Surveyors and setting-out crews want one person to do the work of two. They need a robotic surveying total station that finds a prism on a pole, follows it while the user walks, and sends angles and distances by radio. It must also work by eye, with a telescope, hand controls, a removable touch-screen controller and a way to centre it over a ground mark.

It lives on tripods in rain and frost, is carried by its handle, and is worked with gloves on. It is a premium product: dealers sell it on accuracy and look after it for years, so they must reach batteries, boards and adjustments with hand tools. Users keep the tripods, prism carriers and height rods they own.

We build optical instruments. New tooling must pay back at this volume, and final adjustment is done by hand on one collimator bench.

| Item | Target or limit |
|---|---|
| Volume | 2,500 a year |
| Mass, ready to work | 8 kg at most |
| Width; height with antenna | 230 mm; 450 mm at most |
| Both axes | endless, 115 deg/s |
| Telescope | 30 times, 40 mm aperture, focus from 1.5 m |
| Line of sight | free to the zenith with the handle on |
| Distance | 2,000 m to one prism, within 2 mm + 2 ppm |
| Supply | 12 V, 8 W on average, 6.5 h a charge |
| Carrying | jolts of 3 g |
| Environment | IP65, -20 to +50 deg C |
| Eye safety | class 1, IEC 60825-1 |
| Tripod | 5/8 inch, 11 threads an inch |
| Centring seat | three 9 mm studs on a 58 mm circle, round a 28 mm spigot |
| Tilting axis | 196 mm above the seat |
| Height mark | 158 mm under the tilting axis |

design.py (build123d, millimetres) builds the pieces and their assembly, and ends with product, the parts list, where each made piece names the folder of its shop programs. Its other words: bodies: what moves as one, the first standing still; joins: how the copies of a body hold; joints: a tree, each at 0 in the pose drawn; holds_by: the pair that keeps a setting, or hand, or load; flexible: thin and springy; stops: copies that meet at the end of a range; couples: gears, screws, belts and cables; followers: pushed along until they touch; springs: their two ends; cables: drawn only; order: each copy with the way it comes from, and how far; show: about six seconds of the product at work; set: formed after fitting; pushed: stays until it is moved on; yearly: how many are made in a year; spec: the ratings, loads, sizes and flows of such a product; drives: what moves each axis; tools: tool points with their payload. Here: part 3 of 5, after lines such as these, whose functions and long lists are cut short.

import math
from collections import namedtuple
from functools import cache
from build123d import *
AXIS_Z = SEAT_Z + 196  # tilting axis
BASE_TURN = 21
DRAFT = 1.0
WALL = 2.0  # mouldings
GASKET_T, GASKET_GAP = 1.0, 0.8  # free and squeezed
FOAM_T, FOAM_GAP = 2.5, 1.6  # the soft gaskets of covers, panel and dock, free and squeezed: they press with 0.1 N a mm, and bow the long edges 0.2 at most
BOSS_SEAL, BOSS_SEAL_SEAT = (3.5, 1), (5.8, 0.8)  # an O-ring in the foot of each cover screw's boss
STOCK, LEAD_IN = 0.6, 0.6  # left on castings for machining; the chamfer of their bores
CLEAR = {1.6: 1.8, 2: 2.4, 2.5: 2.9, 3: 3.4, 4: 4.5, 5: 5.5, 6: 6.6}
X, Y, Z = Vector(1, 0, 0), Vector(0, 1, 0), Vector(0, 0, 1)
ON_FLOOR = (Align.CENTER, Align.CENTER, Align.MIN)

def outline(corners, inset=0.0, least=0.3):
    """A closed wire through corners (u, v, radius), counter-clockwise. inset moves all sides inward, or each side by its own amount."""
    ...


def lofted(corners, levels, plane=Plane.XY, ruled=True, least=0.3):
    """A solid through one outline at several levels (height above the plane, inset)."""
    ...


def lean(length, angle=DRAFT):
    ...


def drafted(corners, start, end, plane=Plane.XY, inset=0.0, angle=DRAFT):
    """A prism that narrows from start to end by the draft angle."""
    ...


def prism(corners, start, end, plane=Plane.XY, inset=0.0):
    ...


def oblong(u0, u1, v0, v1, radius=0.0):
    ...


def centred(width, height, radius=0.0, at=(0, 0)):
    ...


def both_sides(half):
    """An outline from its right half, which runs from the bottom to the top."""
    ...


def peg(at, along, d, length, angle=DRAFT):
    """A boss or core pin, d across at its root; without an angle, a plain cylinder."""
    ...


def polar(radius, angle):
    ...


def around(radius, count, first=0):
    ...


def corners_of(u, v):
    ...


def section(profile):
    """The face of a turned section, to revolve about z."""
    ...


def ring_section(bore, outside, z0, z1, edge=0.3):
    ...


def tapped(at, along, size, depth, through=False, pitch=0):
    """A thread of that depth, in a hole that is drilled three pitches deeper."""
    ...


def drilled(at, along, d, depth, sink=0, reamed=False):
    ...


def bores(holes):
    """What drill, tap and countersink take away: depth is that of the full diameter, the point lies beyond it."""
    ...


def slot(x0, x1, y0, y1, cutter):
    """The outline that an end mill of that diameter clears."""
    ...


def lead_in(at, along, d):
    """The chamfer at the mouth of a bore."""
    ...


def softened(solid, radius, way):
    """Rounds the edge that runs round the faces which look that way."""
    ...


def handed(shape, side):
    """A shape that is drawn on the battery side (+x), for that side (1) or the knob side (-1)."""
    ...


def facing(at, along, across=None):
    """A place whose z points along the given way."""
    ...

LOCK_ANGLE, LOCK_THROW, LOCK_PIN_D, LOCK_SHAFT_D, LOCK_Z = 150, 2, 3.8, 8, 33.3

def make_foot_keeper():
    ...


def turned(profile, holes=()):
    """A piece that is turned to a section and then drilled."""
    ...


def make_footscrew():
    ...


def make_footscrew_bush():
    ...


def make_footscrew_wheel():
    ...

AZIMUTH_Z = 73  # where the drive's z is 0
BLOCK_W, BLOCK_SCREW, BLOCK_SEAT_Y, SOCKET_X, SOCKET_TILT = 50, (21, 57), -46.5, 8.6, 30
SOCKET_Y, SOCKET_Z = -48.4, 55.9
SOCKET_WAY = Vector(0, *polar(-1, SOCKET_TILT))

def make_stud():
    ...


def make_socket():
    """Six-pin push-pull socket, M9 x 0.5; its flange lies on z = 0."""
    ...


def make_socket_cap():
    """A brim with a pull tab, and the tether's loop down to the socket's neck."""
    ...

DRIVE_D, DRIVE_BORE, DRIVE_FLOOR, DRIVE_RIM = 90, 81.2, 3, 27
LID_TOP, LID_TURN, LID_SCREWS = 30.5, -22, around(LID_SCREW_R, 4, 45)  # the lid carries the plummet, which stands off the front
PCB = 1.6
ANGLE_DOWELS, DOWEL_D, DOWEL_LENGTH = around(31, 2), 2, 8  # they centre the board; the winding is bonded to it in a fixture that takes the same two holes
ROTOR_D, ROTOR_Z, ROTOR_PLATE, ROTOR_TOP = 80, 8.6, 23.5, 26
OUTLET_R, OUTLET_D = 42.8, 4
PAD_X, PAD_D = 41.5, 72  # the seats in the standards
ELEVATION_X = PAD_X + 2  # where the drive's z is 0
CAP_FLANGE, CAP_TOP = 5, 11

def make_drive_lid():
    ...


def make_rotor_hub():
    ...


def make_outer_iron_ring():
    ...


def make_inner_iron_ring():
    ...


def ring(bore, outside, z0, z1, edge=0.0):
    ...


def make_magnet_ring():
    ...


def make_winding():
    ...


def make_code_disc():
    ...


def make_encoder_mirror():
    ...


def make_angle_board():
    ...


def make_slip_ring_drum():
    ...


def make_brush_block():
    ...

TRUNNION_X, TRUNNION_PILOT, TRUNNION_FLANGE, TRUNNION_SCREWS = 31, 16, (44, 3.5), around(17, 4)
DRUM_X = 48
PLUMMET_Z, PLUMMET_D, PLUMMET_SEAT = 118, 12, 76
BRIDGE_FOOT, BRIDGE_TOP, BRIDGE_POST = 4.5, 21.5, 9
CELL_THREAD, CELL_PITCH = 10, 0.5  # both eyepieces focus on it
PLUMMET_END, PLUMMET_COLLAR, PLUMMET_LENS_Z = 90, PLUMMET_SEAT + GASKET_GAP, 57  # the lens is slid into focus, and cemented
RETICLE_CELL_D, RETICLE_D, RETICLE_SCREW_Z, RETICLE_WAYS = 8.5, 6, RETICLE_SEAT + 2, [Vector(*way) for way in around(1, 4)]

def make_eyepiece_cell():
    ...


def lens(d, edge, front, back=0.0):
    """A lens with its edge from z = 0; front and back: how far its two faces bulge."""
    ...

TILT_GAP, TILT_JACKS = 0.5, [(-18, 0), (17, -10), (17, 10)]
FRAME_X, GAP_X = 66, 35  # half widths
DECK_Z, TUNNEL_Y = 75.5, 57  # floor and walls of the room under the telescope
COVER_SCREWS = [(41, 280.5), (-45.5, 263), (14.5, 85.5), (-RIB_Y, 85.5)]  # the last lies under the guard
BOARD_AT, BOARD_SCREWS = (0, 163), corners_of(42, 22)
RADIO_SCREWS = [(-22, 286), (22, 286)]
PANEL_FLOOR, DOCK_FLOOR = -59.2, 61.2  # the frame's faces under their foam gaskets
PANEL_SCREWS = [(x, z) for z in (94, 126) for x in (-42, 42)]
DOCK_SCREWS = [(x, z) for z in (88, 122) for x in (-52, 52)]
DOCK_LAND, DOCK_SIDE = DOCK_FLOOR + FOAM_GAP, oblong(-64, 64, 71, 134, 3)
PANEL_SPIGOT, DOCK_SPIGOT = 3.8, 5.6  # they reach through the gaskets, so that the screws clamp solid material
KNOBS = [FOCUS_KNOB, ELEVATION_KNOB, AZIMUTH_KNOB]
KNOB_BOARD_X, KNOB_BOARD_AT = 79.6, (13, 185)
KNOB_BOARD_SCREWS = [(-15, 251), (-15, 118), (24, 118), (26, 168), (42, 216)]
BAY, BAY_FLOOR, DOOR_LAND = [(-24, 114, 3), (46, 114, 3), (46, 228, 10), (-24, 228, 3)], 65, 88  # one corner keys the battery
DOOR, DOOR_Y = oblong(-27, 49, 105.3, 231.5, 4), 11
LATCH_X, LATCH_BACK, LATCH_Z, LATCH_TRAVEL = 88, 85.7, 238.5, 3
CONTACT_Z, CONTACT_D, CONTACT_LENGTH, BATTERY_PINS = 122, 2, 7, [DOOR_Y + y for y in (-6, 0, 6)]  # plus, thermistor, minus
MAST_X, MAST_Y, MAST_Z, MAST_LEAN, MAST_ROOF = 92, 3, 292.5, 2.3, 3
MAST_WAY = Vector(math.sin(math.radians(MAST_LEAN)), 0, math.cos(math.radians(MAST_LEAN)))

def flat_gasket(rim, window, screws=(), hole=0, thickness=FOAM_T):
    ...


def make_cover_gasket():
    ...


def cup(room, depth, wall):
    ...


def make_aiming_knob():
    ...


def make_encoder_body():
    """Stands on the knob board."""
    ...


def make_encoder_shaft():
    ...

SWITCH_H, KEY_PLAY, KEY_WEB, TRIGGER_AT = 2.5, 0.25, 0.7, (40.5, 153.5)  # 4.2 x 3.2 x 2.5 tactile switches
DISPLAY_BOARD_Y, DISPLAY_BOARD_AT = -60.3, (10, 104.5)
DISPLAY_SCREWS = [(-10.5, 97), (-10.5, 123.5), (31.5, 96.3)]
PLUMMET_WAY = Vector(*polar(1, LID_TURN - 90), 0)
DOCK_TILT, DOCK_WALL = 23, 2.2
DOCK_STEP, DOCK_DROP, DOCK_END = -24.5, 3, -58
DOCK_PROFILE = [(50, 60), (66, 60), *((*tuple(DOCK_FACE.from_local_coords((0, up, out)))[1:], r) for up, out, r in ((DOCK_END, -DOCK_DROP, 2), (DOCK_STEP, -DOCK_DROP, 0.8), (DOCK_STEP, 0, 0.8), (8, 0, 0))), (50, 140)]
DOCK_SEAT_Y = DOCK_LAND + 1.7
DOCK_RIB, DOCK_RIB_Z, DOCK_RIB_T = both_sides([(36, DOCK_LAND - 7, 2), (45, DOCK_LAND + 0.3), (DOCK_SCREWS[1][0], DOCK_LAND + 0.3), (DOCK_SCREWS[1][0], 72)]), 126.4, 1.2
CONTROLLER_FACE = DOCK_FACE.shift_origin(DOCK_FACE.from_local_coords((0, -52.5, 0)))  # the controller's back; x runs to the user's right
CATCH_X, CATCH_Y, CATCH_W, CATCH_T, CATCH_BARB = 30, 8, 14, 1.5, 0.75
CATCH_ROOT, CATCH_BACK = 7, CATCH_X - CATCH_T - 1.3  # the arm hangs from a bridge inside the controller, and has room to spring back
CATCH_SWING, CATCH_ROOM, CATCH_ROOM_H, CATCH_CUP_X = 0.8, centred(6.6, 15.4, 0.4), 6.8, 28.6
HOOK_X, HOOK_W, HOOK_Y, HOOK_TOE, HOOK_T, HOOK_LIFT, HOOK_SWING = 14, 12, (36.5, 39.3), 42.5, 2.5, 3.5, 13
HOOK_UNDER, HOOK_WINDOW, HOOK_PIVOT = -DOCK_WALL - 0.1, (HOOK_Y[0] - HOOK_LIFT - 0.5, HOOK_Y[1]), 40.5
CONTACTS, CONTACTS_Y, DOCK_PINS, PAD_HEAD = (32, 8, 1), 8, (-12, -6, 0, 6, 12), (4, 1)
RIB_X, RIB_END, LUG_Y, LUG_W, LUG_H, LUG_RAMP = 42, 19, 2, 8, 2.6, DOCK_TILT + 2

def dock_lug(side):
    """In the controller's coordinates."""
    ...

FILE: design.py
def dock_body(inset=0.0):
    return (drafted(DOCK_SIDE, -DOCK_LAND + inset, -92, Plane.XZ, inset, 1.5) & prism([(-64.3 + inset, 58), (64.3 - inset, 58), (59.5 - inset, 95), (-59.5 + inset, 95)], 60, 140) & prism(DOCK_PROFILE, -70, 70, Plane.YZ, inset)).solid()


def dock_window(x0, x1, y0, y1, drop=DOCK_DROP):
    """Lets through what stands out of the controller's back."""
    top = CONTROLLER_FACE.from_local_coords((0, y1, -drop)).Z
    bottom = CONTROLLER_FACE.from_local_coords((0, y0, -drop - DOCK_WALL)).Z
    return prism(oblong(*sorted((x0, x1)), bottom - 0.2, top + 0.2), -66, -92, Plane.XZ)


def make_dock():
    with BuildPart() as dock:
        add(dock_body())
        add(dock_body(DOCK_WALL), mode=Mode.SUBTRACT)
        add(prism(DOCK_RIB, DOCK_RIB_Z - 2, DOCK_RIB_Z + 2) & drafted(centred(130, DOCK_RIB_T, 0, (0, DOCK_RIB_Z)), -DOCK_RIB[0][1], -72, Plane.XZ, angle=-0.6) & prism(DOCK_PROFILE, -70, 70, Plane.YZ, 1))
        for x, z in DOCK_SCREWS:
            add(peg((x, DOCK_LAND, z), Y, 9.6, 28, -DRAFT) & prism(DOCK_PROFILE, -70, 70, Plane.YZ, 1))
            add(peg((x, DOCK_LAND, z), -Y, DOCK_SPIGOT, FOAM_GAP))
            add([peg((x, DOCK_SEAT_Y, z), Y, 6.2, 30, -DRAFT), peg((x, DOCK_FLOOR, z), Y, CLEAR[3], 4, 0)], mode=Mode.SUBTRACT)
        for side in (-1, 1):
            add(CONTROLLER_FACE.location * dock_lug(side))
            add(dock_window(side * (CATCH_X - CATCH_T - 1), side * (CATCH_X + 0.05), CATCH_Y - CATCH_W / 2 - CATCH_SWING, CATCH_Y + CATCH_W / 2), mode=Mode.SUBTRACT)
            add(dock_window(side * HOOK_X - HOOK_W / 2 - 0.4, side * HOOK_X + HOOK_W / 2 + 0.4, *HOOK_WINDOW, 0), mode=Mode.SUBTRACT)
        add(dock_window(-CONTACTS[0] / 2, CONTACTS[0] / 2, CONTACTS_Y - CONTACTS[1] / 2, CONTACTS_Y + CONTACTS[1] / 2), mode=Mode.SUBTRACT)
    return dock.part


def contact_block(z0, z1, flange, heads=False):
    """Holds five pins or pads, and is bonded in from behind."""
    with BuildPart() as block:
        add([prism(centred(*CONTACTS, (0, CONTACTS_Y)), z0, z1, inset=0.05), prism(centred(*CONTACTS, (0, CONTACTS_Y)), *flange, inset=-3)])
        add([peg((x, CONTACTS_Y, -10), Z, CONTACT_D - 0.06, 20, 0) for x in DOCK_PINS], mode=Mode.SUBTRACT)
        if heads:
            add([peg((x, CONTACTS_Y, z1), -Z, *PAD_HEAD, 0) for x in DOCK_PINS], mode=Mode.SUBTRACT)
    return block.part


def make_dock_contacts():
    return contact_block(-DOCK_DROP - DOCK_WALL, -DOCK_DROP, (-DOCK_DROP - DOCK_WALL - 2, -DOCK_DROP - DOCK_WALL), heads=True)


def make_controller_contacts():
    return contact_block(-DOCK_DROP, WALL, (WALL, WALL + 2))


CONTROLLER, CONTROLLER_SEAM, CONTROLLER_T = centred(170, 92, 8), 14, 21
CONTROLLER_SCREWS, CONTROLLER_SEAT, CONTROLLER_BOSS_Z = [(x, y) for y in (-37.5, 37.5) for x in (-74.5, -34, 34, 74.5)], 7.5, 10
CONTROLLER_SCREEN, CONTROLLER_BOARD_Z = centred(106, 56, 1, (-13, 1)), 11.4
CONTROLLER_KEYS = [*(centred(9, 7, 1.5, (x, y)) for y in (23, 13) for x in (53, 65)), centred(20, 20, 9.5, (59, -4)), centred(21, 7, 1.5, (59, -21))]
CONTROLLER_SWITCHES = [*((x, y) for y in (23, 13) for x in (53, 65)), (53, -4), (65, -4), (59, 2), (59, -10), (59, -21)]
CONTROLLER_BOARD_SCREWS = corners_of(75.5, 27)
KEYPAD_SQUEEZE = 0.3  # the board presses the keypad's rim against the front, which seals the keys
CONTROLLER_FIELD = both_sides([(17, -32.5, 2), (23, -37.5, 2), (79, -37.5, 5), (79, 39.5, 5)])  # the rim rises in the middle of its lower edge
CONTROLLER_LABEL, STYLUS_NOTCH, STYLUS_Z = oblong(32, 74, -31.5, -11.5, 1), oblong(79, 92, 40, 53, 2.5), 8
CONTROLLER_RIM = both_sides([(22.5, -48.5), (25, -46), *CONTROLLER[1:3]])
RIM_LIP, RIM_WIDTH, RIM_FOAM_T, RIM_FOAM_GAP = 1, 3.2, 2, 1.4  # a foam gasket lies behind the back's lip


def controller_back_body(inset=0.0):
    body = drafted(CONTROLLER, CONTROLLER_SEAM + inset, inset, inset=inset - lean(inset, 8), angle=8)
    return body.fillet(4.5 - inset, body.edges().group_by(Axis.Z)[0])


def controller_front_body(inset=0.0):
    body = drafted(CONTROLLER, CONTROLLER_SEAM - inset, CONTROLLER_T - inset, inset=inset - lean(inset, 8), angle=8)
    return body.fillet(3.5 - inset, body.edges().group_by(Axis.Z)[-1])


def catch(side):
    """Its barb is sloped on both faces: 20 N push the controller on, 50 N pull it off."""
    under, arm, post = -DOCK_DROP - DOCK_WALL, CATCH_X - CATCH_T, CATCH_BACK - CATCH_T
    barb = [(CATCH_X - 0.3, under - 3), (CATCH_X + CATCH_BARB, under - 0.9), (CATCH_X + CATCH_BARB, under - 0.5), (CATCH_X, under)]
    hook = [(post, 1), (CATCH_BACK, 1), (CATCH_BACK + 0.1, CATCH_ROOT), (arm - 0.1, CATCH_ROOT), (arm + 0.15, under - 3), *barb, (CATCH_X - 0.15, CATCH_ROOT + CATCH_T), (post + 0.1, CATCH_ROOT + CATCH_T)]
    return handed(prism(hook, -CATCH_Y - CATCH_W / 2, -CATCH_Y + CATCH_W / 2, Plane.XZ), side)


def catch_slot(side):
    """The arm, and the core that forms its barb, reach through here."""
    return handed(prism(oblong(CATCH_BACK, CATCH_X + 1.5, CATCH_Y - CATCH_W / 2 - 0.3, CATCH_Y + CATCH_W / 2 + 0.3), -1, WALL + 1), side)


def make_catch_cup():
    """Covers a catch and its slot inside the controller.."""
    return cup(CATCH_ROOM, CATCH_ROOM_H, 1.2)


def hook(side):
    toe = HOOK_UNDER - HOOK_T
    profile = [(HOOK_Y[0] + 0.1, toe, 1), (HOOK_TOE - 0.05, toe, 0.5), (HOOK_TOE, HOOK_UNDER - 0.6), (HOOK_TOE - 0.6, HOOK_UNDER), (HOOK_Y[1], HOOK_UNDER), (HOOK_Y[1], 1), (HOOK_Y[0], 1)]
    return prism(profile, side * HOOK_X - HOOK_W / 2, side * HOOK_X + HOOK_W / 2, Plane.YZ) & drafted(centred(HOOK_W, 40, 0, (side * HOOK_X, HOOK_TOE)), 1, toe - 1)


def controller_rib(side):
    slope = lean(DOCK_DROP + 1)
    return lofted(oblong(side * RIB_X - 2, side * RIB_X + 2, LUG_Y, RIB_END), [(-DOCK_DROP, 0), (1, [-lean(DOCK_DROP + 1, LUG_RAMP), -slope, -slope, -slope])])


def make_controller_back():
    with BuildPart() as room:
        add([controller_back_body(WALL), drafted(oblong(-24, 24, -46.5, -24, 1.5), CONTROLLER_SEAM + 0.1, -1, angle=5), drafted(oblong(-10, 10, -47.2, -33, 1), CONTROLLER_SEAM + 0.1, -4, angle=1.5)])
        add(drafted(CONTROLLER_RIM, CONTROLLER_SEAM + 1, -5, inset=RIM_WIDTH - 0.05), mode=Mode.INTERSECT)
        add(drafted(STYLUS_NOTCH, 0, STYLUS_Z + 1.6, inset=-2), mode=Mode.SUBTRACT)
    with BuildPart() as shell:
        add(controller_back_body())
        add(drafted(oblong(-26, 26, -48.5, -22, 3), CONTROLLER_SEAM, -3, angle=5))
        add(lofted(oblong(-13, 13, -51.5, -30, 2), [(-6, 1.5), (CONTROLLER_SEAM - 3, 0), (CONTROLLER_SEAM, [2.9, 0.2, 0.2, 0.2])]))
        add([room.part, prism(CONTROLLER_RIM, CONTROLLER_SEAM - RIM_FOAM_GAP, CONTROLLER_SEAM + 1, inset=RIM_LIP)], mode=Mode.SUBTRACT)
        add([drafted(STYLUS_NOTCH, STYLUS_Z, -1, angle=-3), prism(CONTROLLER_LABEL, -1, 0.3)], mode=Mode.SUBTRACT)
        for x, y in CONTROLLER_SCREWS:
            add(peg((x, y, 1), Z, 9, CONTROLLER_BOSS_Z - 1))
            add([peg((x, y, CONTROLLER_SEAT), -Z, 5.9, 9, -DRAFT), peg((x, y, CONTROLLER_SEAT - 1), Z, 3.2, 4, 0), peg((x, y, CONTROLLER_BOSS_Z), -Z, *BOSS_SEAL_SEAT)], mode=Mode.SUBTRACT)
        add([catch_slot(-1), catch_slot(1), prism(centred(*CONTACTS, (0, CONTACTS_Y)), -1, WALL + 1)], mode=Mode.SUBTRACT)
        add([catch(-1), catch(1), hook(-1), hook(1), *(controller_rib(side) for side in (-1, 1))])
    return shell.part


def make_controller_gasket():
    return flat_gasket(outline(CONTROLLER_RIM, RIM_LIP + 0.1), outline(CONTROLLER_RIM, RIM_WIDTH - 0.1), thickness=RIM_FOAM_T)


def make_controller_front():
    inside = CONTROLLER_T - WALL
    with BuildPart() as shell:
        add(controller_front_body())
        add(controller_front_body(WALL) & drafted(CONTROLLER_RIM, CONTROLLER_SEAM - 1, CONTROLLER_T, inset=RIM_WIDTH), mode=Mode.SUBTRACT)
        add(drafted(oblong(-26, 26, -48.5, -45, 1.5), CONTROLLER_SEAM, CONTROLLER_SEAM + 3.5, angle=15))
        add(prism(CONTROLLER_FIELD, CONTROLLER_T - 0.4, CONTROLLER_T + 1), mode=Mode.SUBTRACT)
        for spots, foot, d, pilot in ((CONTROLLER_SCREWS, CONTROLLER_BOSS_Z, 7, 2.3), (CONTROLLER_BOARD_SCREWS, CONTROLLER_BOARD_Z + PCB, 4.8, 1.7)):
            add([peg((x, y, foot), Z, d, inside + 0.5 - foot, -DRAFT) for x, y in spots])
            add([peg((x, y, foot), Z, pilot, inside - foot, 0.5) for x, y in spots], mode=Mode.SUBTRACT)
        add([drafted(CONTROLLER_SCREEN, inside - 0.1, CONTROLLER_T + 1, angle=-35), *(prism(key, inside - 1, CONTROLLER_T + 1, inset=-0.25) for key in CONTROLLER_KEYS)], mode=Mode.SUBTRACT)
    return shell.part


def make_controller_screen():
    with BuildPart() as screen:
        add(prism(CONTROLLER_SCREEN, CONTROLLER_BOARD_Z + PCB, CONTROLLER_T - WALL, inset=-2.5))
    return screen.part


def make_controller_keypad():
    floor, inside = CONTROLLER_BOARD_Z + PCB, CONTROLLER_T - WALL
    with BuildPart() as pad:
        add([drafted(key, inside - 0.5, CONTROLLER_T + 1) for key in CONTROLLER_KEYS])
        fillet(pad.edges().group_by(Axis.Z)[-1], 0.7)
        add(prism(oblong(45, 72.5, -28, 30, 2), floor - KEYPAD_SQUEEZE, inside))
        add(drafted(oblong(46.7, 70.8, -26.3, 28.3, 1), floor - KEYPAD_SQUEEZE, inside - 1.2), mode=Mode.SUBTRACT)
        add([peg((x, y, inside - 1), -Z, 3.5, inside - 1 - floor - SWITCH_H - KEY_PLAY) for x, y in CONTROLLER_SWITCHES])
    return pad.part


# ---------------------------------------------------------------- telescope (its origin is where the axes meet)
TELE_PLAN = [(-32.3, -72, 3), (0, -77.6, 150), (32.3, -72, 3), (32.3, 72, 3), (0, 77.6, 150), (-32.3, 72, 3)]
TELE_TAPER = [(0, 0, 0), (38, 1.9, 1.25), (76, 6.6, 3.6)]  # height, and how far ends and sides have drawn in
TELE_TOP, TELE_TOP_R = 74.5, (660, 185)
TELE_SEAM, TELE_TAB = 39, 48.7
TELE_BELT = both_sides([(18.5, -TELE_TAB, 2), (25, -TELE_SEAM, 2), (45, -TELE_SEAM), (45, TELE_SEAM), (25, TELE_SEAM, 2), (18.5, TELE_TAB, 2)])
TELE_SCREWS, TELE_SCREW_Z = corners_of(24, 59), 43
BENCH_Z, BENCH_T, BULKHEAD_Y = -11, 3, (-14, -10)
BENCH_FLOOR, BENCH_MID = BENCH_Z - 0.5, BENCH_Z - 0.5 - BENCH_T / 2
BRACKET_SCREWS = [(0, 17.5), (0, 35.7)]
BENCH_PADS, BENCH_PAD_W = [*((-17, 15, y) for _, y in BRACKET_SCREWS), (-4, 16, 48.5), (-2, 16, 58.5)], 7  # milled, under focus bracket and erecting prism
CUBE, BEAM_BORE, CUBE_LANDS, CUBE_LAND_Y, CUBE_FENCE = 18, 19.5, [(-8.5, -5), (5, 8.5)], (-7, 10.7), 2  # the beam splitter lies on two milled lands, each with a stop at its rear end
PRISM = [(-7, 44), (19, 44), (19, 63), (3, 63), (-7, 53)]  # the erecting prism is pushed against three pins while its cement cures
PRISM_STOPS, PRISM_STOP_LENGTH = [*((x, PRISM[2][1] + DOWEL_D / 2) for x in (5, 16)), (PRISM[1][0] + DOWEL_D / 2, 48)], 6
CARRIER_Z, CARRIER_T, CARRIER_SCREWS = 26, 3, [(x, y) for y in (-36, 34) for x in (-24.5, 24.5)]
BEZEL_Y, BEZEL_END, CAMERA_END, CAMERA_Z, CAMERA_D = -77, -90.3, -84.5, -35.5, 14
BARREL_D, BARREL_SCREWS, BARREL_DOWELS = 47, [polar(13, a) for a in (155, 205, 335)], around(12.5, 2)  # the beam splitter passes between the screws' heads
EYEPIECE_X, PLATE_Y, EYEPIECE_THREAD = 12, 77, 16
ACCESS_D = 7  # the holes that reach the barrel's screws are plugged
SIGHT_Z, SIGHT_SCREWS, SIGHT_AXIS = 74.7, [(0, -18.5), (0, 18.5)], 5.2


def plan_inset(ends, sides):
    return [ends, ends, sides, ends, ends, sides]


@cache
def telescope_sides(inset=0.0):
    levels = [*((-z, ends, side) for z, ends, side in TELE_TAPER[:0:-1]), *TELE_TAPER]
    return lofted(TELE_PLAN, [(z, plan_inset(ends + inset, side + inset)) for z, ends, side in levels], ruled=False, least=3 if inset < 1 else 1.2)


@cache
def telescope_skin(inset=0.0):
    """The upper part, with its crown."""
    along, across = TELE_TOP_R
    top, eave = TELE_TOP - inset, TELE_TOP - inset - 45 ** 2 / (2 * across)
    arch = Edge.make_bezier((45, 0, eave), (0, 0, 2 * top - eave), (-45, 0, eave))
    crown = Face(Wire([arch, *Wire.make_polygon([(-45, 0, eave), (-45, 0, 28 - inset), (45, 0, 28 - inset), (45, 0, eave)], close=False).edges()]))
    pivot = Axis((0, 0, TELE_TOP - along), X)
    skin = (telescope_sides(inset) & Solid.revolve(crown.rotate(pivot, -9), 18, pivot)).solid()
    return skin if inset else softened(skin, 2.2, Z)


def bench_rib(corners, low, high):
    """A rib inside the body: it narrows both ways from the bench."""
    return lofted(corners, [(low, lean(low - BENCH_MID)), (BENCH_MID, 0), (high, lean(high - BENCH_MID))])


def keyhole(d, width, bottom):
    """The outline of objective and camera together."""
    with BuildSketch() as shape:
        Circle(d / 2)
        with Locations((0, bottom / 2)):
            RectangleRounded(width, -bottom, 2.5)
    return shape.sketch.face().outer_wire()


def keyhole_solid(levels):
    return Solid.make_loft([Plane.XZ.offset(-y) * keyhole(*sizes) for y, sizes in levels], True)


def telescope_room(wall=0.0):
    inner = plan_inset(5.9 - wall, 5.1 - wall)
    mouth = [v - 0.9 for v in inner]
    return lofted(TELE_PLAN, [(-52, mouth), (BENCH_MID, inner), (52, mouth)], least=1.5)

@cache
def telescope_casting():
    with BuildPart() as room:
        add(telescope_room())
        keep = [prism(oblong(-40, 40, BULKHEAD_Y[0] + 1, 80), BENCH_FLOOR - BENCH_T, BENCH_FLOOR), bench_rib(oblong(-40, 40, BULKHEAD_Y[0] - STOCK - 0.2, BULKHEAD_Y[1]), -20, 20)]
        for x, y in TELE_SCREWS:
            keep.append(bench_rib(oblong(*sorted((x * 0.87, x * 1.4)), y - 3.4, y + 3.4, 2.5), -TELE_SEAM, TELE_SEAM))
        for x, y in CARRIER_SCREWS:
            keep.append(bench_rib(oblong(*sorted((x * 0.89, x * 1.4)), y - 3, y + 3, 2.5), -CARRIER_Z, CARRIER_Z))
        keep += [peg((x, y, BENCH_MID), -Z, 8, 4, 3) for x, y in BRACKET_SCREWS]
        keep += [drafted(oblong(x0, x1, y - BENCH_PAD_W / 2, y + BENCH_PAD_W / 2, 1), BENCH_MID, BENCH_Z + STOCK, angle=3) for x0, x1, y in BENCH_PADS]
        keep.append(drafted(oblong(-9.5, 9.5, -10.5, CUBE_LAND_Y[1] + 0.2, 1), BENCH_MID, -CUBE / 2 - 0.5, angle=3))
        keep += [drafted(oblong(*land, *CUBE_LAND_Y, 1), -CUBE / 2 - 1, STOCK - CUBE / 2, angle=3) for land in CUBE_LANDS]
        keep += [drafted(oblong(*land, CUBE / 2 - STOCK, CUBE_LAND_Y[1], 0.9), -CUBE / 2, CUBE_FENCE - CUBE / 2, inset=0.1, angle=3) for land in CUBE_LANDS]
        add(keep, mode=Mode.SUBTRACT)
    with BuildPart() as body:
        add(telescope_sides())
        add(room.part, mode=Mode.SUBTRACT)
        add(prism(TELE_BELT, -90, 90, Plane.XZ), mode=Mode.INTERSECT)
        add(keyhole_solid([(-70.6, (61, 37, -48.5)), (BEZEL_Y, (58.5, 35, -47.7))]))
        add([peg((0, BEZEL_Y - 1, 0), Y, BARREL_D - STOCK, 11, 2), drafted(oblong(-13, 13, -44, -28, 2), -BEZEL_Y + 1, 73.5, Plane.XZ, angle=3)], mode=Mode.SUBTRACT)
    return body.part


def trunnion_seat_holes(side):
    return [tapped((side * TRUNNION_X, y, z), -X * side, 3, 4.8, through=True) for y, z in TRUNNION_SCREWS]


BODY_HOLES = [*(tapped((x, y, way * TELE_SEAM), -Z * way, 2.5, 7) for x, y in TELE_SCREWS for way in (-1, 1)),
              *(tapped((x, y, way * CARRIER_Z), -Z * way, 2.5, 6) for x, y in CARRIER_SCREWS for way in (-1, 1)),
              *(tapped((x, y, BENCH_Z), -Z, 3, 6, through=True) for x, y in BRACKET_SCREWS), drilled((0, 0, -CUBE / 2), -Z, 14, 7),
              drilled((0, -73.5, CAMERA_Z), Y, CAMERA_D, 5, reamed=True), tapped((EYEPIECE_X, 75.5, 0), -Y, EYEPIECE_THREAD, 8, through=True, pitch=0.75),
              *(drilled((x, 75.5, z), -Y, ACCESS_D, 8) for x, z in BARREL_SCREWS[:2]), *(drilled((x, y, BENCH_FLOOR), -Z, DOWEL_D, BENCH_T + 0.7, reamed=True) for x, y in PRISM_STOPS)]
BULKHEAD_HOLES = [drilled((0, BULKHEAD_Y[0], 0), Y, BEAM_BORE, 4.2), *(drilled((x, BULKHEAD_Y[0], z), Y, CLEAR[2], 4.2) for x, z in BARREL_SCREWS),
                  *(drilled((x, BULKHEAD_Y[0], z), Y, DOWEL_D + 0.05, 4.2) for x, z in BARREL_DOWELS)]
BULKHEAD_SPOT, O_RING, O_RING_SEAT = 32, 1.5, (20, 1.2)


def make_telescope_body():
    with BuildPart() as body:
        add(telescope_casting())
        add([peg((side * TRUNNION_X, 0, 0), X * side, TRUNNION_FLANGE[0] + 1, 3, 0) for side in (-1, 1)], mode=Mode.SUBTRACT)
        add([peg((side * TRUNNION_X, 0, 0), -X * side, TRUNNION_PILOT, 5.5, 0) for side in (-1, 1)], mode=Mode.SUBTRACT)
        add([peg((side * TRUNNION_X, 0, 0), -X * side, *O_RING_SEAT, 0) for side in (-1, 1)], mode=Mode.SUBTRACT)
        add([peg((0, BEZEL_Y, 0), Y, BARREL_D, 11, 0), lead_in((0, BEZEL_Y, 0), Y, BARREL_D), peg((0, BULKHEAD_Y[0], 0), -Y, BULKHEAD_SPOT, 2, 0)], mode=Mode.SUBTRACT)
        add([prism(oblong(x0, x1, y - BENCH_PAD_W / 2, y + BENCH_PAD_W / 2), BENCH_Z, BENCH_Z + 1) for x0, x1, y in BENCH_PADS], mode=Mode.SUBTRACT)
        add(prism(oblong(CUBE_LANDS[0][0], CUBE_LANDS[1][1], CUBE_LAND_Y[0], CUBE / 2), -CUBE / 2, 0), mode=Mode.SUBTRACT)
        add(bores([*trunnion_seat_holes(-1), *trunnion_seat_holes(1), *BODY_HOLES, *BULKHEAD_HOLES]), mode=Mode.SUBTRACT)
    return body.part


def make_telescope_cover():
    with BuildPart() as cover:
        add(telescope_skin())
        add([peg(at, way, 10, 1.6, 10) for at, way in (((-14.5, -52, 70.9), (-0.08, -0.08, 1)), ((15, -26, 72.5), (0.08, -0.04, 1)))])
        add([telescope_skin(WALL), prism(TELE_BELT, -90, 90, Plane.XZ, -GASKET_GAP)], mode=Mode.SUBTRACT)
        add([peg((x, y, TELE_SEAM), Z, 7.4, 34, -0.6) & telescope_skin(1) for x, y in TELE_SCREWS])
        add([peg((x, y, TELE_SCREW_Z), Z, 4.8, 32, -0.6) for x, y in TELE_SCREWS], mode=Mode.SUBTRACT)
        add([peg((x, y, TELE_SEAM), Z, CLEAR[2.5], 5, 0) for x, y in TELE_SCREWS], mode=Mode.SUBTRACT)
        add([peg((x, y, TELE_SEAM), Z, *BOSS_SEAL_SEAT) for x, y in TELE_SCREWS], mode=Mode.SUBTRACT)
        add([peg((x, y, SIGHT_Z - 1), -Z, 5.2, 6.5) for x, y in SIGHT_SCREWS])
        add(drafted(centred(10, 44, 3), SIGHT_Z - 1.5, SIGHT_Z, angle=5))
        add([peg((x, y, SIGHT_Z), -Z, 1.7, 6, 0) for x, y in SIGHT_SCREWS], mode=Mode.SUBTRACT)
    return cover.part


def make_telescope_gasket():
    squeeze = 0.15
    with BuildPart() as gasket:
        add(telescope_sides(0.4) & prism(oblong(-50, 50, 30, 60), -90, 90, Plane.XZ))
        add(prism(TELE_BELT, -90, 90, Plane.XZ, -GASKET_GAP - squeeze), mode=Mode.INTERSECT)
        add([telescope_sides(WALL + 0.3), prism(TELE_BELT, -90, 90, Plane.XZ, squeeze)], mode=Mode.SUBTRACT)
    return gasket.part


SIGHT_FOOT = 1.3


@cache
def sight_moulding():
    with BuildPart() as sight:
        add(drafted(centred(8, 31, 1), 0, 9.4, angle=3))
        fillet(sight.edges().group_by(Axis.Z)[-1], 0.6)
        add(drafted(centred(8.6, 43, 3), 0, SIGHT_FOOT, angle=3))
        add(drafted(centred(5.4, 25, 0.5), 0, 8, angle=DRAFT), mode=Mode.SUBTRACT)
        with Locations(*SIGHT_SCREWS):
            Hole(1.2)
    return sight.part


SIGHT_HOLES = [drilled((0, way * 15.5, SIGHT_AXIS), -Y * way, 5, 3.5) for way in (-1, 1)]


def make_sight():
    with BuildPart() as sight:
        add(sight_moulding())
        add(bores(SIGHT_HOLES), mode=Mode.SUBTRACT)
    return sight.part


CAMERA_WINDOW = oblong(-12.4, 12.4, -42.7, -20, 1)


def camera_opening(y0, y1, inset=0.0):
    return (prism(CAMERA_WINDOW, -y0, -y1, Plane.XZ, inset) - peg((0, -60, 0), -Y, 57.5 + 2 * inset, 40, 0)).solid()


def make_bezel():
    with BuildPart() as bezel:
        add(Plane.XZ * Solid.revolve(section([(0, -BEZEL_Y), (28.5, -BEZEL_Y), (27.3, -BEZEL_END - 2.2), (24.3, -BEZEL_END), (0, -BEZEL_END)]), 360, Axis.Z))
        add(lofted(oblong(-16.7, 16.7, -47, -15, 2.5), [(-BEZEL_Y, 0), (-CAMERA_END - 1, 0.5), (-CAMERA_END, 1.4)], Plane.XZ))
        add(peg((0, BEZEL_Y, 0), -Y, BARREL_D + 0.05, 15, -0.7), mode=Mode.SUBTRACT)
        add([camera_opening(CAMERA_END + 1.6, CAMERA_END - 1), peg((0, -81, CAMERA_Z), -Y, 12, 3, 0)], mode=Mode.SUBTRACT)
        add(drafted(oblong(-13.7, 13.7, -44, -27.7, 1.5), -BEZEL_Y, 81.2, Plane.XZ, angle=4), mode=Mode.SUBTRACT)
    return bezel.part


def make_camera_window():
    return camera_opening(CAMERA_END + 1.6, CAMERA_END + 0.6, 0.1) - peg((0, -80, CAMERA_Z), -Y, 10.5, 10, 0)


def make_camera():
    """Along z from the back of its board."""
    return turned([(0, 0), (CAMERA_D / 2 - 0.02, 0), (CAMERA_D / 2 - 0.02, 31), (5.2, 31), (5.2, 34.5), (4.2, 34.5), (4.2, 33.5), (0, 34)])


# The objective (f 120) and the focus lens (f -50) together have f 264: 30 times with the f 8.8 eyepiece, and a field of 2.6 m at 100 m.
# The focus lens goes from 7.1 before the middle of its travel for infinity to 7.5 behind it for 1.5 m. The barrel lies along its z, which is -y.
LENS_D, LENS_SEAT, LENS_EDGE, LENS_RING_THREAD = 42, 72, 8, 43  # 40 mm aperture
BARREL_R, BARREL_GROOVE_D, BARREL_GROOVE = BARREL_D / 2 - 0.02, 45.4, (73.6, 74.9)  # for a 45 x 1 O-ring
BAFFLES = [(22.8, 88.4), (22.4, 88.4), (22.4, 86.7), (22, 86.7), (22, 85)]  # steps in the mouth break up stray light
BARREL = [(BEAM_BORE / 2, 14, 0.3), (15.5, 14, 0.3), (15.5, 28), (20, 56), (21, 66), (BARREL_R, 68), (BARREL_R, BARREL_GROOVE[0]), *((BARREL_GROOVE_D / 2, z) for z in BARREL_GROOVE), (BARREL_R, BARREL_GROOVE[1]), (BARREL_R, 90, 0.3),
          (22.8, 90), *BAFFLES, (LENS_RING_THREAD / 2, 85), (LENS_RING_THREAD / 2, 79), (LENS_D / 2 + 0.03, 79), (LENS_D / 2 + 0.03, LENS_SEAT), (20, LENS_SEAT), (BEAM_BORE / 2, 15)]
# Both lasers shine on the flat sides of a square glass bar behind the objective, and crossed dichroic mirrors in its end send their light forward. The ranging laser is focused until it leaves parallel, 4 across.
# The tracker's laser is a flood lamp: a bare emitter behind a 4 degree stop, 73.5 from the objective, so 46.5 inside its focus. Its light leaves 5 across, as a cone of 5 x (1 / 73.5 - 1 / 120) rad = 1.5 degrees, 1.3 m wide at 50 m.
# A prism anywhere in the cone sends light back along the line to it, and its spot lies 120 x that angle off the middle of the tracker's chip: 0.6 microns a second of arc, 1.6 mm at the cone's edge. A walker at 50 m takes 0.4 s, or 80 frames, to get there.
LASER_Y, TRANSMIT_W = -35, 6
# The bar is cemented square to a notch in the objective's edge (0.05 degrees), a pin keys the notch (0.07), and two dowels clock the barrel (0.23 at most). The holders make up for 0.5 degrees of roll
LENS_KEY_Z, LENS_KEY_LENGTH, BARREL_DOWEL_DEPTH = 77, 4, 5
LENS_KEY_R = BARREL_R - 0.1 - LENS_KEY_LENGTH
BARREL_HOLES = [*(tapped((x, y, 14), Z, 2, 5.5) for x, y in BARREL_SCREWS), *(drilled((0, way * 17.5, -LASER_Y), -Y * way, 7, 6) for way in (-1, 1)),
                *(drilled((x, y, 14), Z, DOWEL_D, BARREL_DOWEL_DEPTH + 1, reamed=True) for x, y in BARREL_DOWELS), drilled((0, BARREL_R, LENS_KEY_Z), -Y, DOWEL_D, 3.5, reamed=True)]
LENS_RING_TOP, LENS_RING_SLOT, LENS_RING_SLOT_Z = 84.5, (-24, 24, -0.75, 0.75, 1.5), 83.3  # for a lens spanner
LENS_RING = ring_section(40, LENS_RING_THREAD, LENS_SEAT + LENS_EDGE, LENS_RING_TOP)


def make_lens_barrel():
    return turned(BARREL, BARREL_HOLES)


def make_lens_ring():
    with BuildPart() as retainer:
        add(turned(LENS_RING))
        add(prism(slot(*LENS_RING_SLOT), LENS_RING_SLOT_Z, LENS_RING_TOP), mode=Mode.SUBTRACT)
    return retainer.part


def make_objective():
    with BuildPart() as doublet:
        Cylinder(LENS_D / 2, LENS_EDGE, align=ON_FLOOR)
        add(lens(39.8, LENS_EDGE, 3))
        add(prism(oblong(-DOWEL_D / 2 - 0.025, DOWEL_D / 2 + 0.025, LENS_KEY_R - 0.2, LENS_D), 0, LENS_KEY_Z - LENS_SEAT + DOWEL_D / 2 + 0.3), mode=Mode.SUBTRACT)
    return doublet.part


EYEPIECE_PLATE = [(-19, -23.3, 3), (19, -23.3, 3), (28.5, -12.5, 4), (28.5, 12.5, 4), (19, 23.3, 3), (-19, 23.3, 3), (-28.5, 12.5, 4), (-28.5, -12.5, 4)]


def make_eyepiece_plate():
    with BuildPart() as plate:
        add(drafted(EYEPIECE_PLATE, -70, -PLATE_Y, Plane.XZ, -0.3, 3))
        fillet(plate.edges().group_by(Axis.Y)[-1], 0.8)
        add(telescope_sides(), mode=Mode.SUBTRACT)
        add(drafted(EYEPIECE_PLATE, -69, -PLATE_Y + 2.4, Plane.XZ, 1.8, 3), mode=Mode.SUBTRACT)
        add(peg((EYEPIECE_X, 70, 0), Y, EYEPIECE_BOSS + 0.4, 10, 0), mode=Mode.SUBTRACT)
    return plate.part


# Reticle and eyepiece sit in one tube, which is turned until the hairs are upright. Four screws under the screw-on cover ring bear on its cone: they draw it onto its seat, and shift it 0.5 each way,
# which is 6.5 minutes of the line of sight. Prism, lenses and thread leave 0.4 at most to take out
EYEPIECE_END, EYEPIECE_BOSS, EYEPIECE_RELIEF, COVER_RING_D, COVER_RING_PITCH = 81, 19.6, (14.8, 74.3, 75.6), (28, 31.4), 0.5
RETICLE_TUBE_D, RETICLE_COLLAR, RETICLE_SHIFT, RETICLE_Y, COLLIMATING_Y, COLLIMATING_R, COLLIMATING_LENGTH = 11.6, 15.6, 0.5, 69, 79, 7.6, 5
EYEPIECE_TUBE = [(RETICLE_TUBE_D / 2 + RETICLE_SHIFT, 68), (EYEPIECE_THREAD / 2, 68, 0.5), (EYEPIECE_THREAD / 2, EYEPIECE_RELIEF[1]), *((EYEPIECE_RELIEF[0] / 2, y) for y in EYEPIECE_RELIEF[1:]), (EYEPIECE_BOSS / 2, EYEPIECE_RELIEF[2]),
                 (EYEPIECE_BOSS / 2, PLATE_Y), (COVER_RING_D[0] / 2, PLATE_Y), (COVER_RING_D[0] / 2, EYEPIECE_END, 0.3), (RETICLE_COLLAR / 2 + RETICLE_SHIFT, EYEPIECE_END, 0.3), (RETICLE_COLLAR / 2 + RETICLE_SHIFT, PLATE_Y),
                 (RETICLE_TUBE_D / 2 + RETICLE_SHIFT, PLATE_Y)]
EYEPIECE_HOLES = [tapped(way * COVER_RING_D[0] / 2 + Z * COLLIMATING_Y, -way, 2, 5.8, through=True) for way in RETICLE_WAYS]
RETICLE_TUBE = [(3.5, 68), (RETICLE_TUBE_D / 2, 68, 0.3), (RETICLE_TUBE_D / 2, PLATE_Y), (RETICLE_COLLAR / 2, PLATE_Y), (RETICLE_COLLAR / 2, PLATE_Y + 0.4), (RETICLE_COLLAR / 2 - 0.8, EYEPIECE_END),
                (CELL_THREAD / 2, EYEPIECE_END), (CELL_THREAD / 2, EYEPIECE_END - 8), (4.75, EYEPIECE_END - 8), (4.75, RETICLE_Y), (3.5, RETICLE_Y)]
RETICLE_COVER = [(COVER_RING_D[0] / 2, PLATE_Y), (COVER_RING_D[1] / 2, PLATE_Y, 0.3), (COVER_RING_D[1] / 2, EYEPIECE_END, 1.2), (COVER_RING_D[0] / 2, EYEPIECE_END)]


def make_eyepiece_tube():
    return turned(EYEPIECE_TUBE, EYEPIECE_HOLES)


def make_reticle_tube():
    return turned(RETICLE_TUBE)


def make_reticle_cover():
    return turned(RETICLE_COVER)


# focus unit
BRACKET_Y, BRACKET_X, BRACKET_T, BRACKET_TOP = (10, 43), (-21, 19), 3, 10
BRACKET_STEP = CUBE_FENCE - CUBE / 2 + 0.4  # below it the bracket is set back 1, behind the beam splitter's stops
BRACKET = [(BRACKET_Y[0] + 1, BENCH_Z), (BRACKET_Y[1], BENCH_Z), (BRACKET_Y[1], BRACKET_TOP), (BRACKET_Y[1] - BRACKET_T, BRACKET_TOP), (BRACKET_Y[1] - BRACKET_T, BENCH_Z + 2.5), (BRACKET_Y[0] + BRACKET_T, BENCH_Z + 2.5),
           (BRACKET_Y[0] + BRACKET_T, BRACKET_TOP), (BRACKET_Y[0], BRACKET_TOP), (BRACKET_Y[0], BRACKET_STEP), (BRACKET_Y[0] + 1, BRACKET_STEP)]
LEAD_X, ROD_D, LEAD_PITCH, HOME_X = -15.5, 3, 0.5, 10
GUIDE, STAY = (-9.8, 4.5), (14, 0)  # the rod beside the screw guides the carriage and carries the spring; the far one only keeps it from turning
MOTOR_SCREWS = [(LEAD_X, z) for z in (-4.5, 4.5)]  # 12 x 10 gearbox
CARRIAGE_Y, CARRIAGE_T, FOCUS_TRAVEL, FOCUS_LENS_D = 27, 5, 8, 12
# An objective that is 2% off moves infinity by 3. So the lens has a cell, which is slid in the carriage (2.6 forward, 3.5 back) until a collimator is sharp 0.5 before the stop, and is then cemented
FOCUS_CELL_D, FOCUS_CELL_FRONT, FOCUS_SEAT = 14, -3.5, 0.9
FOCUS_CELL = [(5.6, FOCUS_CELL_FRONT), (FOCUS_CELL_D / 2 - 0.015, FOCUS_CELL_FRONT, 0.3), (FOCUS_CELL_D / 2 - 0.015, CARRIAGE_T, 0.3), (FOCUS_LENS_D / 2, CARRIAGE_T), (FOCUS_LENS_D / 2, FOCUS_SEAT), (5.6, FOCUS_SEAT)]
BRACKET_HOLES = [*(hole for y, way in ((BRACKET_Y[0], Y), (BRACKET_Y[1], -Y)) for hole in (drilled((0, y, 0), way, FOCUS_CELL_D + 1, 3.2), drilled((LEAD_X, y, 0), way, 4.1, 3.2), *(drilled((x, y, z), way, 1.8 if way.Y < 0 else 3.2, 3.2) for x, z in MOTOR_SCREWS))),
                 *(drilled((x, BRACKET_Y[0], z), Y, ROD_D, 33.5, reamed=True) for x, z in (GUIDE, STAY)), *(drilled((x, y, BENCH_Z + 2.5), -Z, CLEAR[3], 3, sink=6.8) for x, y in BRACKET_SCREWS)]
CARRIAGE_X, CARRIAGE_H = (-20, 19), 16
PLUNGER_H = 6.4  # a plunger under each rod holds the carriage to one side of its play with 1 N, five times its weight
CARRIAGE_HOLES = [*(tapped((x, CARRIAGE_T / 2, -CARRIAGE_H / 2), Z, 3, z + (CARRIAGE_H - ROD_D) / 2) for x, z in (GUIDE, STAY)), drilled((0, 0, 0), Y, FOCUS_CELL_D, CARRIAGE_T + 0.5, reamed=True),
                  drilled((GUIDE[0], 0, GUIDE[1]), Y, ROD_D + 0.03, CARRIAGE_T + 1, reamed=True), drilled((STAY[0], 0, STAY[1]), Y, ROD_D + 0.1, CARRIAGE_T + 0.5),
                  tapped((LEAD_X, 0, 0), Y, 3, CARRIAGE_T, through=True), *(drilled((x, 0, z), Y, 3.4, CARRIAGE_T + 0.5) for x, z in MOTOR_SCREWS)]


def make_focus_bracket():
    with BuildPart() as bracket:
        add(prism(BRACKET, *BRACKET_X, Plane.YZ))
        add(bores(BRACKET_HOLES), mode=Mode.SUBTRACT)
    return bracket.part


def make_focus_carriage():
    with BuildPart() as carriage:
        add(prism(oblong(0, CARRIAGE_T, -CARRIAGE_H / 2, CARRIAGE_H / 2), *CARRIAGE_X, Plane.YZ))
        add(bores(CARRIAGE_HOLES), mode=Mode.SUBTRACT)
    return carriage.part


def make_focus_cell():
    return turned(FOCUS_CELL)


def make_plunger():
    """Its ball's tip is on z = 0."""
    return turned([(0, -PLUNGER_H), (1.5, -PLUNGER_H, 0.3), (1.5, -0.4, 0.3), (0.7, -0.4), (0.4, -0.1), (0, 0)])


def make_focus_motor():
    """N10 gearmotor with a Hall encoder on its back; its face is on z = 0."""
    with BuildPart() as motor:
        with Locations((0, 0, -9)):
            Box(12, 10, 9, align=ON_FLOOR)
        with BuildSketch(Plane.XY.offset(-22)):
            Circle(6)
            Rectangle(12, 10, mode=Mode.INTERSECT)
        extrude(amount=13)
        add(peg((0, 0, -22), -Z, 8, 3, 0))
        Cylinder(2, 0.7, align=ON_FLOOR)
        add([peg((0, 0, 1), -Z, 3.04, 6, 0), *(peg((x, 0, 0), -Z, 1.6, 3.5, 0) for x in (-4.5, 4.5))], mode=Mode.SUBTRACT)
    return motor.part


CARRIER_TOP = CARRIER_Z + CARRIER_T
EDM_BOARD_Z, EDM_SCREWS = CARRIER_TOP + 7, [(x, y) for y in (-44, 47) for x in (-23, 23)]
WEIGHT_SCREWS, WEIGHT = [(-12, 46), (12, 46)], (42, 18, 8)  # one on each carrier plate balances the objective
# The objective's focus lies 49.2 above and below the beam splitter's middle, where receiver and tracker have their chips.
# Each module sits on the floor of a holder. Three screws shift it 0.8 each way, which aims it by 23 minutes, onto the line of the crosshair.
MODULES, MODULE_D, MODULE_Z = [(0, LASER_Y), (0, 0)], 12, (42, 56)
HOLDER_D, HOLDER_BORE, HOLDER_FLANGE, HOLDER_TOP, HOLDER_SCREWS, AIM_Z = 18, 13.6, CARRIER_TOP + 2, 50, around(11.2, 2), 47
HOLDER = [(5.25, CARRIER_TOP - 2), (HOLDER_BORE / 2 - 0.05, CARRIER_TOP - 2, 0.3), (HOLDER_BORE / 2 - 0.05, CARRIER_TOP), (13.5, CARRIER_TOP, 0.3), (13.5, HOLDER_FLANGE, 0.3), (HOLDER_D / 2, HOLDER_FLANGE),
          (HOLDER_D / 2, HOLDER_TOP, 0.3), (HOLDER_BORE / 2, HOLDER_TOP, 0.3), (HOLDER_BORE / 2, MODULE_Z[0]), (5.25, MODULE_Z[0])]
FLOOD_LAMP = [(0, MODULE_Z[0] + 3), (0.1, MODULE_Z[0] + 3), (0.1, MODULE_Z[0] + 0.2), (1.5, MODULE_Z[0]), *ring_section(0, MODULE_D, *MODULE_Z)[1:]]  # the emitter lies at the foot of the stop
AIM_WAYS = [Vector(*way) for way in around(1, 3)]
HOLDER_HOLES = [*(drilled((x, y, CARRIER_TOP), Z, CLEAR[2], 2.3) for x, y in HOLDER_SCREWS), *(tapped(way * HOLDER_D / 2 + Z * AIM_Z, -way, 2, 2.6, through=True) for way in AIM_WAYS)]
CABLE_WAYS, CABLE_WAY_D = [(19, -18), (19, 16)], 10
CARRIER_HOLES = [*(tapped((x, y + at, 0), Z, 2, CARRIER_T, through=True) for _, at in MODULES for x, y in HOLDER_SCREWS), *(tapped((x, y, 0), Z, 2.5, CARRIER_T, through=True) for x, y in EDM_SCREWS),
                 *(drilled((x, y, 0), Z, CLEAR[2.5], CARRIER_T + 0.5) for x, y in (*CARRIER_SCREWS, *WEIGHT_SCREWS))]


def make_optic_holder():
    return turned(HOLDER, HOLDER_HOLES)


@cache
def carrier_blank():
    with BuildPart() as plate:
        with BuildSketch():
            add(Face(outline(oblong(-27, 27, -48.5, 52, 2))))
            for spots, d in ((MODULES, HOLDER_BORE), (CABLE_WAYS, CABLE_WAY_D)):
                with Locations(*spots):
                    Circle(d / 2, mode=Mode.SUBTRACT)
        extrude(amount=CARRIER_T)
    return plate.part


def make_carrier_plate():
    """The upper one carries the distance laser, its receiver and the board."""
    with BuildPart() as plate:
        add(carrier_blank())
        add(bores(CARRIER_HOLES), mode=Mode.SUBTRACT)
    return plate.part


WEIGHT_HOLES = [tapped((x, 0, 0), Z, 2.5, WEIGHT[2], through=True) for x, _ in WEIGHT_SCREWS]


def make_balance_weight():
    with BuildPart() as weight:
        Box(*WEIGHT, align=ON_FLOOR)
        add(bores(WEIGHT_HOLES), mode=Mode.SUBTRACT)
    return weight.part


def on_knob_board(y, z):
    return KNOB_BOARD_AT[0] - y, z - KNOB_BOARD_AT[1]


def on_display_board(x, z):
    return x - DISPLAY_BOARD_AT[0], z - DISPLAY_BOARD_AT[1]


Board = namedtuple("Board", "corners screws hole slots windows", defaults=((), ()))
STANDARD_BOARD = Board(centred(94, 52, 3), BOARD_SCREWS, 3.2)
ENCODER_LUG, ENCODER_LUGS = (2.8, 1.5), (-5.6, 5.6)
KNOB_BOARD = Board(centred(68, 144, 3), [on_knob_board(*spot) for spot in KNOB_BOARD_SCREWS], 3.2, [on_knob_board(knob.y, knob.z + lug) for knob in KNOBS for lug in ENCODER_LUGS])
DISPLAY_BOARD = Board(centred(49, 46, 2), [on_display_board(*spot) for spot in DISPLAY_SCREWS], 2.4)
DISTANCE_BOARD = Board(oblong(-27.2, 27.2, -50, 52, 2), EDM_SCREWS, 2.7, windows=[*((*at, HOLDER_D + 1) for at in MODULES), *((*at, CABLE_WAY_D) for at in CABLE_WAYS)])
CONTROLLER_BOARD = Board(centred(158, 64, 3), CONTROLLER_BOARD_SCREWS, 2.4)

# where the plugs stand on each board
MAIN_PLUGS = {"Battery": (-28, -19), "Azimuth slip ring": (-11, -19), "Servo board": (7, -19), "Display": (22, -20), "Tilt": (33, -14), "Dock": (39, 2), "Radio": (26, 20), "Telescope": (12, 20)}
SERVO_PLUGS = {"Main board": (0, -19), "AZ": (-22.5, 19), "EL": (22.5, 19), "Knob board": (0, 20)}
DISTANCE_PLUGS = {"Slip ring": (21, 30), "Laser": (-20, -22), "Receiver": (-20, 2), "Camera": (0, -17.5), "Tracker": (20, -1), "Tracker laser": (20, -33), "Focus motor": (-8, 47), "Home switch": (5, 15)}
ANGLE_PLUG, KNOB_PLUG, DISPLAY_PLUG, CONTROLLER_PLUG = (0, -29), (24, -14), (14, 2), (0, 23)


def bare(board):
    with BuildPart() as laminate:
        with BuildSketch():
            add(Face(outline(board.corners)))
            with Locations(*board.screws):
                Circle(board.hole / 2, mode=Mode.SUBTRACT)
            for slot in board.slots:  # for the encoders' lugs
                with Locations(slot):
                    SlotOverall(*ENCODER_LUG, mode=Mode.SUBTRACT)
            for x, y, d in board.windows:
                with Locations((x, y)):
                    Circle(d / 2, mode=Mode.SUBTRACT)
        extrude(amount=PCB)
    return laminate.part


def make_servo_board():
    return bare(STANDARD_BOARD)


def make_main_board():
    return bare(STANDARD_BOARD)


def make_knob_board():
    return bare(KNOB_BOARD)


def make_display_board():
    return bare(DISPLAY_BOARD)


def make_distance_board():
    return bare(DISTANCE_BOARD)


def make_controller_board():
    return bare(CONTROLLER_BOARD)


RADIO_EAR, SPRING_D, SPRING_WIRE, SPRING_FREE = 1.5, 4.2, 0.28, 32
SPRING_FITTED = CARRIAGE_Y - BRACKET_Y[0] - BRACKET_T


def make_radio():
    with BuildPart() as radio:
        with BuildSketch():
            RectangleRounded(51, 16, 2)
            with Locations(*((y, 0) for y, _ in RADIO_SCREWS)):
                Circle(1.6, mode=Mode.SUBTRACT)
        extrude(amount=RADIO_EAR)
        Box(36, 15, 9, align=ON_FLOOR)
    return radio.part


def make_cable_bush():
    """Fills a drive lid's notch."""
    r = OUTLET_D / 2
    with BuildPart() as bush:
        add(prism([(-r, -r), (r, -r), (r, r, 1.5), (-r, r, 1.5)], DRIVE_RIM, LID_TOP))
        Cylinder(1.1, LID_TOP, align=ON_FLOOR, mode=Mode.SUBTRACT)
    return bush.part


def block(width, depth, height):
    with BuildPart() as body:
        Box(width, depth, height, align=ON_FLOOR)
    return body.part


def make_erecting_prism():
    with BuildPart() as glass:
        add(prism(PRISM, BENCH_Z, 7))
    return glass.part


def make_focus_spring():
    return ring(SPRING_D - 2 * SPRING_WIRE, SPRING_D, 0, SPRING_FITTED)


# ---------------------------------------------------------------- standard parts
HEADS = {"ISO4762": {1.6: (3, 1.6, 1.5), 2: (3.8, 2, 1.5), 2.5: (4.5, 2.5, 2), 3: (5.5, 3, 2.5), 5: (8.5, 5, 4)}, "ISO7045": {2: (4, 1.6, 0), 2.5: (5, 2.1, 0), 3: (5.6, 2.4, 0)},
         "ISO7380": {6: (10.5, 3.3, 4)}, "ISO10642": {3: (6.7, 1.86, 2)}, "ISO4026": {2: (2, 2.1, 0.9), 3: (3, 3.5, 1.5)}, "TAPPING": {2.2: (4.2, 1.83, 0), 2.9: (5.5, 2.41, 0)}}  # across, high, key


@cache
def screw(standard, d, length):
    across, high, key = HEADS[standard][d]
    r = across / 2
    tip = [(0, -length), (0.1 * d, -length), (d / 2, 0.8 * d - length)] if standard == "TAPPING" else [(0, -length), (d / 2, -length, 0.12 * d)]
    head = {"ISO4762": [(d / 2, 0), (r, 0), (r, high, 0.1 * d), (0, high)], "ISO10642": [(d / 2, -high), (r, 0), (0, 0)], "ISO4026": [(r, 0), (0, 0)],
            "ISO7380": [(d / 2, 0), (r, 0), (r, 0.15 * high), (0.88 * r, 0.45 * high), (0.68 * r, 0.77 * high), (0.46 * r, high), (0, high)]}.get(standard, [(d / 2, 0), (r, 0), (r, 0.45 * high), (0.6 * r, high), (0, high)])
    with BuildPart() as part:
        revolve(section([*tip, *head]), Axis.Z)
        with BuildSketch(Plane.XY.offset(head[-1][1])):
            if key:
                RegularPolygon(key / 2, 6, major_radius=False)
            else:
                Rectangle(d, 0.22 * d)
                Rectangle(0.22 * d, d)
        extrude(amount=-0.55 * high, mode=Mode.SUBTRACT)
    return part.part


def make_e_clip():
    with BuildPart() as clip:
        with BuildSketch():
            Circle(7)
            Circle(3.5, mode=Mode.SUBTRACT)
            with Locations((5, 0)):
                Rectangle(10, 5.8, mode=Mode.SUBTRACT)
        extrude(amount=0.9)
    return clip.part


# ---------------------------------------------------------------- places
SIDES = (-1, 1)
TRIBRACH = Rot(0, 0, BASE_TURN)

LOCK_WAY = Vector(*polar(1, BASE_TURN + LOCK_ANGLE), 0)
LOCK = facing(Z * LOCK_Z, LOCK_WAY, Z.cross(LOCK_WAY))
SOCKETS = [TRIBRACH * facing((side * SOCKET_X, SOCKET_Y, SOCKET_Z), SOCKET_WAY, X) * Rot(0, 0, -60) for side in SIDES]
TELESCOPE = Pos(0, 0, AXIS_Z)
AZIMUTH, ELEVATION = Pos(0, 0, AZIMUTH_Z), facing((-ELEVATION_X, 0, AXIS_Z), -X, Z)
DRIVES, ROTORS = (AZIMUTH, ELEVATION), (AZIMUTH * TRIBRACH, ELEVATION)
LIDS = [drive * Rot(0, 0, LID_TURN) for drive in DRIVES]
BRIDGE_AT = LIDS[0] * Pos(0, 0, LID_TOP)
CAP_AT = facing((PAD_X, 0, AXIS_Z), X, Y)
DRUMS, BRUSHES = (ROTORS[0] * Pos(0, 0, ROTOR_TOP), facing((DRUM_X, 0, AXIS_Z), X, Y)), (BRIDGE_AT, CAP_AT * Pos(0, 0, CAP_TOP))
TILT_AT = BRIDGE_AT * Pos(0, 0, BRIDGE_TOP + TILT_GAP)
PLUMMET = facing(Z * PLUMMET_Z, PLUMMET_WAY)
OBJECTIVE, EYEPIECE = TELESCOPE * facing((0, 0, 0), -Y, X), TELESCOPE * facing((EYEPIECE_X, 0, 0), Y, X)
CELLS = (PLUMMET * Pos(0, 0, PLUMMET_END), EYEPIECE * Pos(0, 0, EYEPIECE_END))
COVERS = (TELESCOPE, TELESCOPE * Rot(0, 180, 0))
HOLDERS = [place * Pos(x, y) for place in COVERS for x, y in MODULES]
CONTROLLER_AT = CONTROLLER_FACE.location
DISPLAY_BOARD_PLACE = facing((DISPLAY_BOARD_AT[0], DISPLAY_BOARD_Y + PCB, DISPLAY_BOARD_AT[1]), -Y, X)
CONTACT_PINS = [*(facing((BAY_FLOOR, y, CONTACT_Z), -X) for y in BATTERY_PINS), *(CONTROLLER_AT * Pos(x, CONTACTS_Y, -DOCK_DROP) for x in DOCK_PINS)]
BLIND_CUPS = [facing((LATCH_BACK, DOOR_Y, LATCH_Z + 1.9), -X, Y), *(CONTROLLER_AT * facing((side * (CATCH_X - 1), CATCH_Y + 0.05, -DOCK_DROP - DOCK_WALL), -Z, X) for side in SIDES),
              *(CONTROLLER_AT * facing((side * HOOK_X, HOOK_Y[1] - 1.5, -DOCK_WALL), -Z, Y) for side in SIDES)]
MAST_AT = facing((MAST_X, MAST_Y, MAST_Z), MAST_WAY)
PANEL_SEAT = -TUNNEL_Y + lean(FRAME_X + 4 - PANEL_SCREWS[1][0] + 2, 0.8)


def sideways(side, x, y=0, z=AXIS_Z):
    """A place on a standard, whose z points outward."""
    return facing((side * x, y, z), X * side, Y * side)


BOSS_FEET = [*(sideways(side, FRAME_X, y, z) for side in SIDES for y, z in COVER_SCREWS), *(place * Pos(x, y, TELE_SEAM) for place in COVERS for x, y in TELE_SCREWS),
             *(CONTROLLER_AT * facing((x, y, CONTROLLER_BOSS_Z), -Z) for x, y in CONTROLLER_SCREWS)]


if __name__ == "__main__":
    footscrew, bush, wheel, stud, socket, socket_cap = make_footscrew(), make_footscrew_bush(), make_footscrew_wheel(), make_stud(), make_socket(), make_socket_cap()
    angle_board, winding, hub, outer_iron, inner_iron, magnet, disc = make_angle_board(), make_winding(), make_rotor_hub(), make_outer_iron_ring(), make_inner_iron_ring(), make_magnet_ring(), make_code_disc()
    lid, drum, brushes, cell, gasket, aiming_knob = make_drive_lid(), make_slip_ring_drum(), make_brush_block(), make_eyepiece_cell(), make_cover_gasket(), make_aiming_knob()
    encoder, encoder_shaft, cover, sight, carrier = make_encoder_body(), make_encoder_shaft(), make_telescope_cover(), make_sight(), make_carrier_plate()
    keeper, dowel, encoder_mirror, holder, plunger = make_foot_keeper(), ring(0, DOWEL_D, 0, DOWEL_LENGTH, 0.2), make_encoder_mirror(), make_optic_holder(), make_plunger()
